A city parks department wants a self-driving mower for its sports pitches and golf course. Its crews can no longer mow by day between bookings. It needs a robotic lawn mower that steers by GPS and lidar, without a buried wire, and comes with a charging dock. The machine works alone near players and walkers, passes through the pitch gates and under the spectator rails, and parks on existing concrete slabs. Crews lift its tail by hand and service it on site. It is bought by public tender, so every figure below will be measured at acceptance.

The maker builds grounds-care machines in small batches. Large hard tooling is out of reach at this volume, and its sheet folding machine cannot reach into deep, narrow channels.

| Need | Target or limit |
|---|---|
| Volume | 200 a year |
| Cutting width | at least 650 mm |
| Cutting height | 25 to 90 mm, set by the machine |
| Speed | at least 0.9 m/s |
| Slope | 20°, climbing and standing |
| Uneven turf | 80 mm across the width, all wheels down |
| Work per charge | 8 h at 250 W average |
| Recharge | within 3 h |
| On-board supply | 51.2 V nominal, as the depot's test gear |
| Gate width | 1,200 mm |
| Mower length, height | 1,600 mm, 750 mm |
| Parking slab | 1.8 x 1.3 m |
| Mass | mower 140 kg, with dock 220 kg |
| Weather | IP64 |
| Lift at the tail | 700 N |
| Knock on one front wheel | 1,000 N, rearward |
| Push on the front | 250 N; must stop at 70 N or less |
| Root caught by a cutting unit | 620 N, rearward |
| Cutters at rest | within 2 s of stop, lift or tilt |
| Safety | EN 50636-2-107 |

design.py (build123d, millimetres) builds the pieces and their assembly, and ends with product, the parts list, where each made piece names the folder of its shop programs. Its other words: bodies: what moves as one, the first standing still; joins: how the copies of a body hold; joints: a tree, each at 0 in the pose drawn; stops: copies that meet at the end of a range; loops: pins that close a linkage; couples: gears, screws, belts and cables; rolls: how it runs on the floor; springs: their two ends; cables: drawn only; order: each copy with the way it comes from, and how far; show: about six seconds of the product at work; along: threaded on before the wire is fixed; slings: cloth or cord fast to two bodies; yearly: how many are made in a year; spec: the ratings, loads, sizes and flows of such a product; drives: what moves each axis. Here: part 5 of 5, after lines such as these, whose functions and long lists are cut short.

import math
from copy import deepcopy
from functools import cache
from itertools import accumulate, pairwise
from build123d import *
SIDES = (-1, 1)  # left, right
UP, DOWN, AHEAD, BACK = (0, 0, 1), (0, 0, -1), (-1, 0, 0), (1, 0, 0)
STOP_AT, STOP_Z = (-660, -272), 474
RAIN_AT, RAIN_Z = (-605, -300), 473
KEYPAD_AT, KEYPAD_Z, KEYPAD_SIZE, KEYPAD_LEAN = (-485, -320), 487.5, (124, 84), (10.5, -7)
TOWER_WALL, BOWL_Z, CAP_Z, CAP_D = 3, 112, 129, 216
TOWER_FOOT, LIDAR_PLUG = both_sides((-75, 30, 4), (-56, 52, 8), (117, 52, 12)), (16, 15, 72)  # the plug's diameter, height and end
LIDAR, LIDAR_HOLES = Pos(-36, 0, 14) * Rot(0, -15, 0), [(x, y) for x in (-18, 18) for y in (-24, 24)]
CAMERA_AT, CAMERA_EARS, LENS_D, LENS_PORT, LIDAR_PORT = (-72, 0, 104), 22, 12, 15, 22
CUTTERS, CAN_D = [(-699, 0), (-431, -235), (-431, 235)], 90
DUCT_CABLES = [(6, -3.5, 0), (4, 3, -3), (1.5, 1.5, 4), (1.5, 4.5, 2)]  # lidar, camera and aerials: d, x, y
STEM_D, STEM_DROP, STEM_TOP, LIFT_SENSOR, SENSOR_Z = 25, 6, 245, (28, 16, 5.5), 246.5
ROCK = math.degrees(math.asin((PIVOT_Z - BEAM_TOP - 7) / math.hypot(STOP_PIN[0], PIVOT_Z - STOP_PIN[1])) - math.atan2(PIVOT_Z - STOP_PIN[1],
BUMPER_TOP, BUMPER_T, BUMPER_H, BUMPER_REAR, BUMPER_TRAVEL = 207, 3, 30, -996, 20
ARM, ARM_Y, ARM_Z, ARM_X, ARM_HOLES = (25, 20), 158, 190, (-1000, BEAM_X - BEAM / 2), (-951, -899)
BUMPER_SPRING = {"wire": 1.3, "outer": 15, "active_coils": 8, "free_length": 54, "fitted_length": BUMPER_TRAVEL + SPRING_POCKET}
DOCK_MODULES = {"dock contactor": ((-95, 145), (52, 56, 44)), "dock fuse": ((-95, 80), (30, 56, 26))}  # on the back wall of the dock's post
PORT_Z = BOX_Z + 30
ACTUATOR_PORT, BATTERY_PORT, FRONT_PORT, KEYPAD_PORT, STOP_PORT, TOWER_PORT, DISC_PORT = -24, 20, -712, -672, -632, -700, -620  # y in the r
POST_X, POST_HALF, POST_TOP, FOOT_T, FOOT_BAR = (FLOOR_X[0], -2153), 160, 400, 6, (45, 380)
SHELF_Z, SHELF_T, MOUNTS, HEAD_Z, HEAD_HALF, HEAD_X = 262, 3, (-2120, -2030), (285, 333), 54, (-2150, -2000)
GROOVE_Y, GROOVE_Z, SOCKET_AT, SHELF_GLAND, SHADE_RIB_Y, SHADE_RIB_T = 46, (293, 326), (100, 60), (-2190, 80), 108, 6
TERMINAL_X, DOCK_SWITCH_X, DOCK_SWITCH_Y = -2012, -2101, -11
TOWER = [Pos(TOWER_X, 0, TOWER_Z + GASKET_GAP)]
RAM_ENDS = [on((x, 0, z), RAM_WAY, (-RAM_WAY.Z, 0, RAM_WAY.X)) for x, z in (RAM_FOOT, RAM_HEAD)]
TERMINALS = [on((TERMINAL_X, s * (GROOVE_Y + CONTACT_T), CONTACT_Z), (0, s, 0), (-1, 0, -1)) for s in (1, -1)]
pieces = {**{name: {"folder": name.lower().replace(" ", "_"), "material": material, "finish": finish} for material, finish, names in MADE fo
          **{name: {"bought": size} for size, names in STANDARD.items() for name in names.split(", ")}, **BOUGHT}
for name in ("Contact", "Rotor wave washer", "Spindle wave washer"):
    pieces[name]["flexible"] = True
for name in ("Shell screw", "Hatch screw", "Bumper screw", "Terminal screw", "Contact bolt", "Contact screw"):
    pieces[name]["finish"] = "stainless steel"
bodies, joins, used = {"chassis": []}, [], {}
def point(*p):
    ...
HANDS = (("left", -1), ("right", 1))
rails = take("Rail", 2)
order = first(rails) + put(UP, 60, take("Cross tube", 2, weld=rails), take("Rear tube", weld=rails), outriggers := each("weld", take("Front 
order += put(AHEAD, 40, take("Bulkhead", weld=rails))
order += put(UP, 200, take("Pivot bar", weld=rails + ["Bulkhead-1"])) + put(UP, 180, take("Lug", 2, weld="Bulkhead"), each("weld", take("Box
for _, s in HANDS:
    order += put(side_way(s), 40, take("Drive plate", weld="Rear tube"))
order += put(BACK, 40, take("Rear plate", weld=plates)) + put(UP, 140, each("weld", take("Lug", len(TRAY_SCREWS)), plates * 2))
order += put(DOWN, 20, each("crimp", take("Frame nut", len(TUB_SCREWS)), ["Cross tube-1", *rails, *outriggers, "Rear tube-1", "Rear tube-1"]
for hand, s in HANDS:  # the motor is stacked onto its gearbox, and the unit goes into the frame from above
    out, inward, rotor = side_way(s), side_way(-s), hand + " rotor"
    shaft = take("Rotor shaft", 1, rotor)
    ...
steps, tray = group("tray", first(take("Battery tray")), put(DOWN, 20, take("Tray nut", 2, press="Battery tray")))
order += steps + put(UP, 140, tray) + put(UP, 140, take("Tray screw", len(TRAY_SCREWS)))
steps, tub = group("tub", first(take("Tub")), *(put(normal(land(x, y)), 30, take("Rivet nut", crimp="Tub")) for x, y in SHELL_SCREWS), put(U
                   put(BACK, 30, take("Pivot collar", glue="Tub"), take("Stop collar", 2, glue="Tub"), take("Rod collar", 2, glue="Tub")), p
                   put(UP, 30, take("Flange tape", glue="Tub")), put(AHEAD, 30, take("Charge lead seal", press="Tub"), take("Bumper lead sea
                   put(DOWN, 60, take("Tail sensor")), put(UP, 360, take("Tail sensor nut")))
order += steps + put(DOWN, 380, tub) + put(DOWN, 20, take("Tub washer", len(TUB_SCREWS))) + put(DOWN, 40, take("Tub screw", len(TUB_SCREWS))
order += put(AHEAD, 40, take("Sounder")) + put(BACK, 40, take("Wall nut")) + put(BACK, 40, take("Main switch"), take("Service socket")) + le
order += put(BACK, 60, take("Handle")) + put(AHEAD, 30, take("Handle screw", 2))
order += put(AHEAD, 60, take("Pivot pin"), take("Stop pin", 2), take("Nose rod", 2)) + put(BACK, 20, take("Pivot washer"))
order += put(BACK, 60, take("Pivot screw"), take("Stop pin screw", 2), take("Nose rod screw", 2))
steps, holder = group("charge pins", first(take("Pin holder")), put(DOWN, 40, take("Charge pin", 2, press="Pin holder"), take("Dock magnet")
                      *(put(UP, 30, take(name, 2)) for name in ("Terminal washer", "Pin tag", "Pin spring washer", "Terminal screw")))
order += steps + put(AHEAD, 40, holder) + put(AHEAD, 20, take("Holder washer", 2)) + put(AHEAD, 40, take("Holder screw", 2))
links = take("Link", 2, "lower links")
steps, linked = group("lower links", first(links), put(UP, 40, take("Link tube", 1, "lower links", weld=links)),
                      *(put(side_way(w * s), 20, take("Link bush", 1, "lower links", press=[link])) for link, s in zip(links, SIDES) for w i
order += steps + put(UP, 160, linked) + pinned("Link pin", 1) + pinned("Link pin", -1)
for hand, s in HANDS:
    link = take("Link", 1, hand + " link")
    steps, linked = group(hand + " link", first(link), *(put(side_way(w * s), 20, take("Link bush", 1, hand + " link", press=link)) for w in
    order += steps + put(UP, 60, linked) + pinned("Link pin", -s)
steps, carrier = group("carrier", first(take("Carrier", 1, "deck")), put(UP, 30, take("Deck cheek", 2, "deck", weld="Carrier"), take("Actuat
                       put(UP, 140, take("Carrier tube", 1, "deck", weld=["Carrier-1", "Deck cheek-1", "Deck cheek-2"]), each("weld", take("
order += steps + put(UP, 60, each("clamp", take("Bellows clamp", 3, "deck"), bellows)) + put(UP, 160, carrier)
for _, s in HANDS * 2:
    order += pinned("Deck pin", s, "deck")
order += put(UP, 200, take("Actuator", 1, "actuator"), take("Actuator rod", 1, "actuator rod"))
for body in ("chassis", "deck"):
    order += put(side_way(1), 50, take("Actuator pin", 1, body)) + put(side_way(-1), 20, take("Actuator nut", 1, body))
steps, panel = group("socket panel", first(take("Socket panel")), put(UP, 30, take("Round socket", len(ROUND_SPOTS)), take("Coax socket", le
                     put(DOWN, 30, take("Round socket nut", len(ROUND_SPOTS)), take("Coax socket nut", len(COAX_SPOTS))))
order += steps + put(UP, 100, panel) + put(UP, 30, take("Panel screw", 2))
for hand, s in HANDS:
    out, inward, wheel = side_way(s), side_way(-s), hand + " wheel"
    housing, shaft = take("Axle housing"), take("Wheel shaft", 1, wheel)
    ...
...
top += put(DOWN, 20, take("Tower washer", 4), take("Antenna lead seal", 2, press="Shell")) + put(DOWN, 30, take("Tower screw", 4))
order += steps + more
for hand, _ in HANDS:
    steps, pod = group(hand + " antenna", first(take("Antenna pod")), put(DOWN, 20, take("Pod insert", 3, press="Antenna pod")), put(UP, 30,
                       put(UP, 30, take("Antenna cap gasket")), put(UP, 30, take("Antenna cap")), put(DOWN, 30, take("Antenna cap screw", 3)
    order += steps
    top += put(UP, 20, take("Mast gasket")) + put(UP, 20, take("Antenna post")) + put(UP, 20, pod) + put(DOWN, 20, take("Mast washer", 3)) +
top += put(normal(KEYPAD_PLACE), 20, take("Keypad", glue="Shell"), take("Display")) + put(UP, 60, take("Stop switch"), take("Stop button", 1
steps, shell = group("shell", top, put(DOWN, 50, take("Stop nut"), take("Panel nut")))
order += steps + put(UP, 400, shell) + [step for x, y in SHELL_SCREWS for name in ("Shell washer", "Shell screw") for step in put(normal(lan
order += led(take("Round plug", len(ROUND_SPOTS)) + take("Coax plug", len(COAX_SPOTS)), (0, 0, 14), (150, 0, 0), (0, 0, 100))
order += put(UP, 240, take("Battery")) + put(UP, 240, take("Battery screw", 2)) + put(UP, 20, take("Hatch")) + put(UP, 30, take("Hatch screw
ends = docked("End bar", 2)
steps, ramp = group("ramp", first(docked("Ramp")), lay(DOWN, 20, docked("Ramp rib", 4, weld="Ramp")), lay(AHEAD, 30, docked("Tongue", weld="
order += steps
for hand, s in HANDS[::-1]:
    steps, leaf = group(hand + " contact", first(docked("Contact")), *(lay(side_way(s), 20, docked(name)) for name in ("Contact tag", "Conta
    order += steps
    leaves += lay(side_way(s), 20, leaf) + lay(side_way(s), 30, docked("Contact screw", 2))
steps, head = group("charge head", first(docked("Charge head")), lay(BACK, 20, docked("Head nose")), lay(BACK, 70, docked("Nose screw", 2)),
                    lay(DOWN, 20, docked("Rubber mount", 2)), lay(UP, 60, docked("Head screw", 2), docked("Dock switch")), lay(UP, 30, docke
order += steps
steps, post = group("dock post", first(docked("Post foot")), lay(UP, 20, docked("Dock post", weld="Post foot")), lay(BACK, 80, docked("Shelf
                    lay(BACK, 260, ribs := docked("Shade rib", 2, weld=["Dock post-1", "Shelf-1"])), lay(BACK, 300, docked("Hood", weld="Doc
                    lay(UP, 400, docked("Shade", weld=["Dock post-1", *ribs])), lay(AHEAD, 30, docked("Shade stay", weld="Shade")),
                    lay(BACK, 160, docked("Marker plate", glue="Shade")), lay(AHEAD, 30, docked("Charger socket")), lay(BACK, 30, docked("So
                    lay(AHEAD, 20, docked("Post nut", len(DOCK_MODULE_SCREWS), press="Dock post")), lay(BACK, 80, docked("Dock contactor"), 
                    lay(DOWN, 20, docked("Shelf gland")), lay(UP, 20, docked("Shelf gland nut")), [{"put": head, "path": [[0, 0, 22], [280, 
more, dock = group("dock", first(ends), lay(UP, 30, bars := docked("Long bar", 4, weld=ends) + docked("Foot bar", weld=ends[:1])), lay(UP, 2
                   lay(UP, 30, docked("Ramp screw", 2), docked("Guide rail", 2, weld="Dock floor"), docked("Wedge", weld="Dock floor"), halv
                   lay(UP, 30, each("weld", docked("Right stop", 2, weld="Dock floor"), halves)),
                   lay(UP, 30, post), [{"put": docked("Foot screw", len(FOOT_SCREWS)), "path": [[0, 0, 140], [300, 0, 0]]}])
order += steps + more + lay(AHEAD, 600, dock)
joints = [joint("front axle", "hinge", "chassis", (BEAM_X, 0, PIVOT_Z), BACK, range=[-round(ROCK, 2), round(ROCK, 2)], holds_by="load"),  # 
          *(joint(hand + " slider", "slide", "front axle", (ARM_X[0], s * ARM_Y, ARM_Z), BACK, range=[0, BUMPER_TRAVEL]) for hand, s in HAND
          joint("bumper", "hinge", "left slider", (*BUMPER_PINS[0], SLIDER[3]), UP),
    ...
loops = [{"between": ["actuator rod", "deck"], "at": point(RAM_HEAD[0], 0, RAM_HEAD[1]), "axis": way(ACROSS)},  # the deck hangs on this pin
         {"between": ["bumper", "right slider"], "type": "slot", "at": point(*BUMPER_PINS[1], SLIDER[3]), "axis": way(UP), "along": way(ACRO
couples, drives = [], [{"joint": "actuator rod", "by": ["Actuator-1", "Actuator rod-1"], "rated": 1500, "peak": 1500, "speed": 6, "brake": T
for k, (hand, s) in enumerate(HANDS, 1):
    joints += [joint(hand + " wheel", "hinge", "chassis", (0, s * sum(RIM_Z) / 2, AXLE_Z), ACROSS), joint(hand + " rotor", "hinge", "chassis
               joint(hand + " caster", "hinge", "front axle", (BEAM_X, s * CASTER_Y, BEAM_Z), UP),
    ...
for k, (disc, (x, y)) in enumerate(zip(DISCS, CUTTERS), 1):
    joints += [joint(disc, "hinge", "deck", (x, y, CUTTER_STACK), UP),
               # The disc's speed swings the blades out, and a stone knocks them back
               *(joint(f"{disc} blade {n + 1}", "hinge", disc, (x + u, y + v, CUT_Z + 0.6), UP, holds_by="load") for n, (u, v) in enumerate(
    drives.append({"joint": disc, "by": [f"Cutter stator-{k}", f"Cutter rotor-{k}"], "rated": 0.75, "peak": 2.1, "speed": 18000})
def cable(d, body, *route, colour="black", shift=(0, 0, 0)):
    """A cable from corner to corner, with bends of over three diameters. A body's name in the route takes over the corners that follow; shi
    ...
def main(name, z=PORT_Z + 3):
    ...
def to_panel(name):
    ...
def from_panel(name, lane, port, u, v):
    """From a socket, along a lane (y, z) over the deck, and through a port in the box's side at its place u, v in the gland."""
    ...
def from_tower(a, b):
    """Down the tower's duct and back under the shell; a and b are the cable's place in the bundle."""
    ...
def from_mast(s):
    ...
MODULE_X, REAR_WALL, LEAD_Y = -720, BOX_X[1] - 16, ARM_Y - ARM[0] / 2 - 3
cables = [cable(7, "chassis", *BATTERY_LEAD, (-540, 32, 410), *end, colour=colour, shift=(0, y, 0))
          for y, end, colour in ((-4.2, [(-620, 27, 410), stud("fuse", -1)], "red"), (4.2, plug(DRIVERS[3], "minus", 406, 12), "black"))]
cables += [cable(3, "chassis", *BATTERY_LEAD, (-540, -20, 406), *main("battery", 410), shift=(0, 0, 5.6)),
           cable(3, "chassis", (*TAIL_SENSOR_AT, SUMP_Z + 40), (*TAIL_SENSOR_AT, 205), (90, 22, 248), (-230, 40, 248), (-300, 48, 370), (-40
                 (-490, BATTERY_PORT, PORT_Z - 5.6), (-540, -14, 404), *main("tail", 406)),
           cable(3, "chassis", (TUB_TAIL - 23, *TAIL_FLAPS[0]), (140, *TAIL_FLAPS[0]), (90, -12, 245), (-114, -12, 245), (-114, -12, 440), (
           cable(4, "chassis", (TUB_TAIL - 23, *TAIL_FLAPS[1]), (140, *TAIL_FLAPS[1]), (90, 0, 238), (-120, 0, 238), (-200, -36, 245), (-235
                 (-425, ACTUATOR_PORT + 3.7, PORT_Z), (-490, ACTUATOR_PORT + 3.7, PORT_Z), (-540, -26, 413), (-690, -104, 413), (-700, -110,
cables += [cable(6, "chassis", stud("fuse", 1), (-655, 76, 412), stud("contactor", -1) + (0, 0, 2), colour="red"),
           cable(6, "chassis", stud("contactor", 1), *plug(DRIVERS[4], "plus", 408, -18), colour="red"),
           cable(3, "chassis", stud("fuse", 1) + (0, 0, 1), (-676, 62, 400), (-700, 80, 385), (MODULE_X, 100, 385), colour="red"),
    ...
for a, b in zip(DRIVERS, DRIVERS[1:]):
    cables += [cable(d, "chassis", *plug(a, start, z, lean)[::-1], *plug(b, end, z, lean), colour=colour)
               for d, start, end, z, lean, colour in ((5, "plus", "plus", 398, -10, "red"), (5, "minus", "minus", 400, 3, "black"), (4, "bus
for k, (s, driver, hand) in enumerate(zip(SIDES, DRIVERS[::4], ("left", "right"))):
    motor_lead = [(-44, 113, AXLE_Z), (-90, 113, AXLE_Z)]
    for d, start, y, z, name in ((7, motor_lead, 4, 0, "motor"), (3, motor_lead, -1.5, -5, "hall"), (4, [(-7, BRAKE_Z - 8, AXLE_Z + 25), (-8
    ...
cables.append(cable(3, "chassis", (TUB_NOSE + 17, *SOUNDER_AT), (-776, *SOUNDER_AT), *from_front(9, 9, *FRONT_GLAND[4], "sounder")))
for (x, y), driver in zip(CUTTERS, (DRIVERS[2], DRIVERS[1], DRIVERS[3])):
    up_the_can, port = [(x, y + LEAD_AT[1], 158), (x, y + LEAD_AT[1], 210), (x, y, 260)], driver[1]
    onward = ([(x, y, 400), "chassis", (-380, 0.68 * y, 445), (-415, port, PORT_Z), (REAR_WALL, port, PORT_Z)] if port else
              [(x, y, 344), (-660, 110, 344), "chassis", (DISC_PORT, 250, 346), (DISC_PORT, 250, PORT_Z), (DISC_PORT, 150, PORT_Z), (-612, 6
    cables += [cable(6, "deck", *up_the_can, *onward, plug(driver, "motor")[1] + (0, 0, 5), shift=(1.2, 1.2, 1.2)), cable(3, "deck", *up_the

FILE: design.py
cables += [cable(6, "actuator", *((RAM_ENDS[0] * Pos(-38, y, 27)).position for y in (-22, -50)), "chassis", (-280, -45, 420), (-390, -36, 425), (-425, ACTUATOR_PORT - 2.6, PORT_Z),
                 (-490, ACTUATOR_PORT - 2.6, PORT_Z), (-540, -34, 408), *main("actuator", 408)),
           cable(6, "chassis", (TOWER[0] * LIDAR * Pos(LIDAR_PLUG[2], 0, LIDAR_PLUG[1])).position, *from_tower(*DUCT_CABLES[0][1:]), *to_panel("lidar")),
           cable(4, "chassis", TOWER[0].position + CAMERA_AT + (14, 0, 0), TOWER[0].position + (60, 0, CAMERA_AT[2]), *from_tower(*DUCT_CABLES[1][1:]), *to_panel("camera")),
           cable(6, "chassis", *from_panel("lidar", (218, 364), TOWER_PORT, -4.2, 0), (TOWER_PORT - 4.2, -25, PORT_Z), (-717, -52, PORT_Z)),
           cable(4, "chassis", *from_panel("camera", (211, 368), TOWER_PORT, 3.5, 3), (TOWER_PORT + 3.5, -25, PORT_Z + 3), (-717, -62, PORT_Z + 4)),
           cable(3, "chassis", *from_panel("right antenna", (206, 372), TOWER_PORT, 3.5, -3), (TOWER_PORT + 3.5, 60, PORT_Z - 3), (MODULE_X, 40, 385)),
           cable(3, "chassis", *from_panel("left antenna", (-204, 374), KEYPAD_PORT, -3, 0), (-680, -120, 406), (-690, 0, 406), (MODULE_X, 16, 385)),
           cable(4, "chassis", *from_panel("keypad", (-209, 370), KEYPAD_PORT, 2.5, 0), (-650, -153, PORT_Z), *main("keypad", PORT_Z)),
           cable(3, "chassis", *from_panel("rain", (-214, 366), STOP_PORT, 3, -2), *main("rain", PORT_Z - 2)), cable(5, "chassis", *from_panel("stop", (-220, 362), STOP_PORT, -2, 1), (STOP_PORT - 2, -120, PORT_Z + 8), *main("stop", PORT_Z + 12)),
           cable(4, "chassis", (*KEYPAD_AT, KEYPAD_Z), (*KEYPAD_AT, 446), (-400, -262, 452), (-320, -180, 455), *to_panel("keypad")),
           cable(3, "chassis", (*RAIN_AT, RAIN_Z - 16), (*RAIN_AT, 434), (-430, -272, 438), (-320, -205, 440), *to_panel("rain")),
           cable(5, "chassis", (*STOP_AT, STOP_Z - 34), (*STOP_AT, 416), (-430, -285, 425), (-310, -225, 431), *to_panel("stop"))]
for s, hand, (_, *place) in zip(SIDES, ("left", "right"), DUCT_CABLES[2:]):
    aerial = TOWER[0].position + (0, 0, BOWL_Z + 10)
    cables += [cable(1.5, "chassis", aerial + (11, s * 68, 0), aerial + (30, s * 60, 2), aerial + (68, s * 12, 0), *from_tower(*place), *to_panel(hand + " aerial")),
               cable(1.5, "chassis", *from_panel(hand + " aerial", (201 + s, 378 + s), TOWER_PORT, -0.5, 6.3 * s), (TOWER_PORT, -25, PORT_Z + 6.3 * s), (-698, -86 + 2 * s, PORT_Z + 4), (-717, -86 + 2 * s, PORT_Z + 4)),
               cable(3, "chassis", *from_mast(s), *to_panel(hand + " antenna"))]


def to_contact(s):
    """Up through the shelf, along a groove of the charge head, and into a contact's tag."""
    (x, y), groove, tag = SHELF_GLAND, s * (GROOVE_Y + 3.3), (TERMINALS[s < 0] * Pos(16.5, 0, 2.75)).position
    return (x, y + 3 * s, 225), (x, y + 3 * s, 296), (-2172, groove, 296), (tag.X - tag.Z + 296, groove, 296), tag


WALL_X, (RELAY_Y, RELAY_Z), FUSE_Z = POST_X[0] + 16, DOCK_MODULES["dock contactor"][0], DOCK_MODULES["dock fuse"][0][1]
from_socket = lambda y, z=0: ((POST_X[0] + 14, SOCKET_AT[0] + y, SOCKET_AT[1] + z), (-2172, SOCKET_AT[0] + y, SOCKET_AT[1] + z))
cables += [cable(5, "dock", *from_socket(-3), (WALL_X, RELAY_Y, 35), (WALL_X, RELAY_Y, FUSE_Z - 15), colour="red"), cable(5, "dock", (WALL_X, RELAY_Y, FUSE_Z + 15), (WALL_X, RELAY_Y, RELAY_Z - 26), colour="red"),
           cable(5, "dock", (WALL_X, RELAY_Y + 28, RELAY_Z), (WALL_X, 20, RELAY_Z), (SHELF_GLAND[0], SHELF_GLAND[1] + 3, 170), *to_contact(1), colour="red"),
           cable(5, "dock", *from_socket(3), (SHELF_GLAND[0], SHELF_GLAND[1] - 3, 150), *to_contact(-1)),
           cable(3, "dock", *from_socket(0, 5), (WALL_X, 0, RELAY_Z - 16), (WALL_X, RELAY_Y + 28, RELAY_Z - 16)),
           cable(3, "dock", (WALL_X, RELAY_Y + 28, RELAY_Z + 16), (SHELF_GLAND[0] + 4.6, SHELF_GLAND[1], RELAY_Z + 16), (SHELF_GLAND[0] + 4.6, SHELF_GLAND[1], 338), (-2140, 34, 337),
                 (DOCK_SWITCH_X, 30, HEAD_Z[1] + 3), (DOCK_SWITCH_X, DOCK_SWITCH_Y + 11.5, HEAD_Z[1] + 3))]
SPIN = lambda turns: {disc: -360 * turns for disc in DISCS}  # clockwise from above

product = {
    "name": "GPS and lidar robotic lawn mower with its charging dock", "yearly": 200,
    "pieces": pieces, "bodies": bodies, "joins": joins, "joints": joints, "loops": loops, "couples": couples, "drives": drives, "order": order,
    "stops": [*({"joint": "front axle", "at": s * round(ROCK, 2), "between": ["Beam-1", f"Stop pin-{k}"]} for k, s in enumerate(SIDES, 1)),
              *({"joint": hand + " slider", "at": end, "between": [hand.title() + " slider-1", f"{other}-{k}"]}
                for k, (hand, _) in enumerate(HANDS, 1) for end, other in ((0, "Bumper guide"), (BUMPER_TRAVEL, "Bumper arm"))),
              *({"joint": hand + " stem", "at": end, "between": [f"{piece}-{k}", f"Swivel bearing inner-{2 * k - below}"]}
                for k, (hand, _) in enumerate(HANDS, 1) for end, piece, below in ((0, "Stem", 1), (STEM_DROP, "Stem circlip", 0))),
              {"joint": "stop button", "at": 5, "between": ["Stop button-1", "Stop switch-1"]}],
    "springs": [{"copy": f"Bumper spring-{k}", "from": ["front axle", point(ARM_X[0], s * ARM_Y, ARM_Z)], "to": [hand + " slider", point(ARM_X[0] - BUMPER_SPRING["fitted_length"], s * ARM_Y, ARM_Z)]}
                for k, (hand, s) in enumerate(HANDS, 1)],
    "rolls": {"along": list(AHEAD), "wheels": [[hand + body, f"{tyre}-{k}"] for body, tyre in ((" wheel", "Tyre"), (" caster wheel", "Caster tyre")) for k, (hand, _) in enumerate(HANDS, 1)]},
    "slings": [[f"Bellows-{k + 1}", "chassis", "deck"] for k in range(len(CUTTERS))],
    "cables": cables,
    "show": [{"move": {"roll": -900, "dock": 900, "left caster": 180, "right caster": -180}, "seconds": 1.5},
             {"move": {"actuator rod": -40, **SPIN(2)}, "seconds": 1},
             {"move": {"roll": -300, "dock": 300, "left caster": 0, "right caster": 0, **SPIN(8)}, "seconds": 2, "steady": True},
             {"move": {"actuator rod": 0, **SPIN(9)}, "seconds": 1},
             {"move": {"roll": 0, "dock": 0}, "seconds": 1}],
    "spec": {"grams": 199000, "volts": 51.2, "watts": 250, "ip": 64, "run_hours": 8,
             "loads": [{"on": "Handle-1", "newtons": 700, "way": list(UP)}, {"on": "Caster tyre-1", "newtons": 1000, "way": list(BACK)}, {"on": "Bumper face-1", "newtons": 250, "way": list(BACK)},
                       {"on": "Cutter shield-2", "newtons": 620, "way": list(BACK)}]}}  # the drives' rated pull, against a root
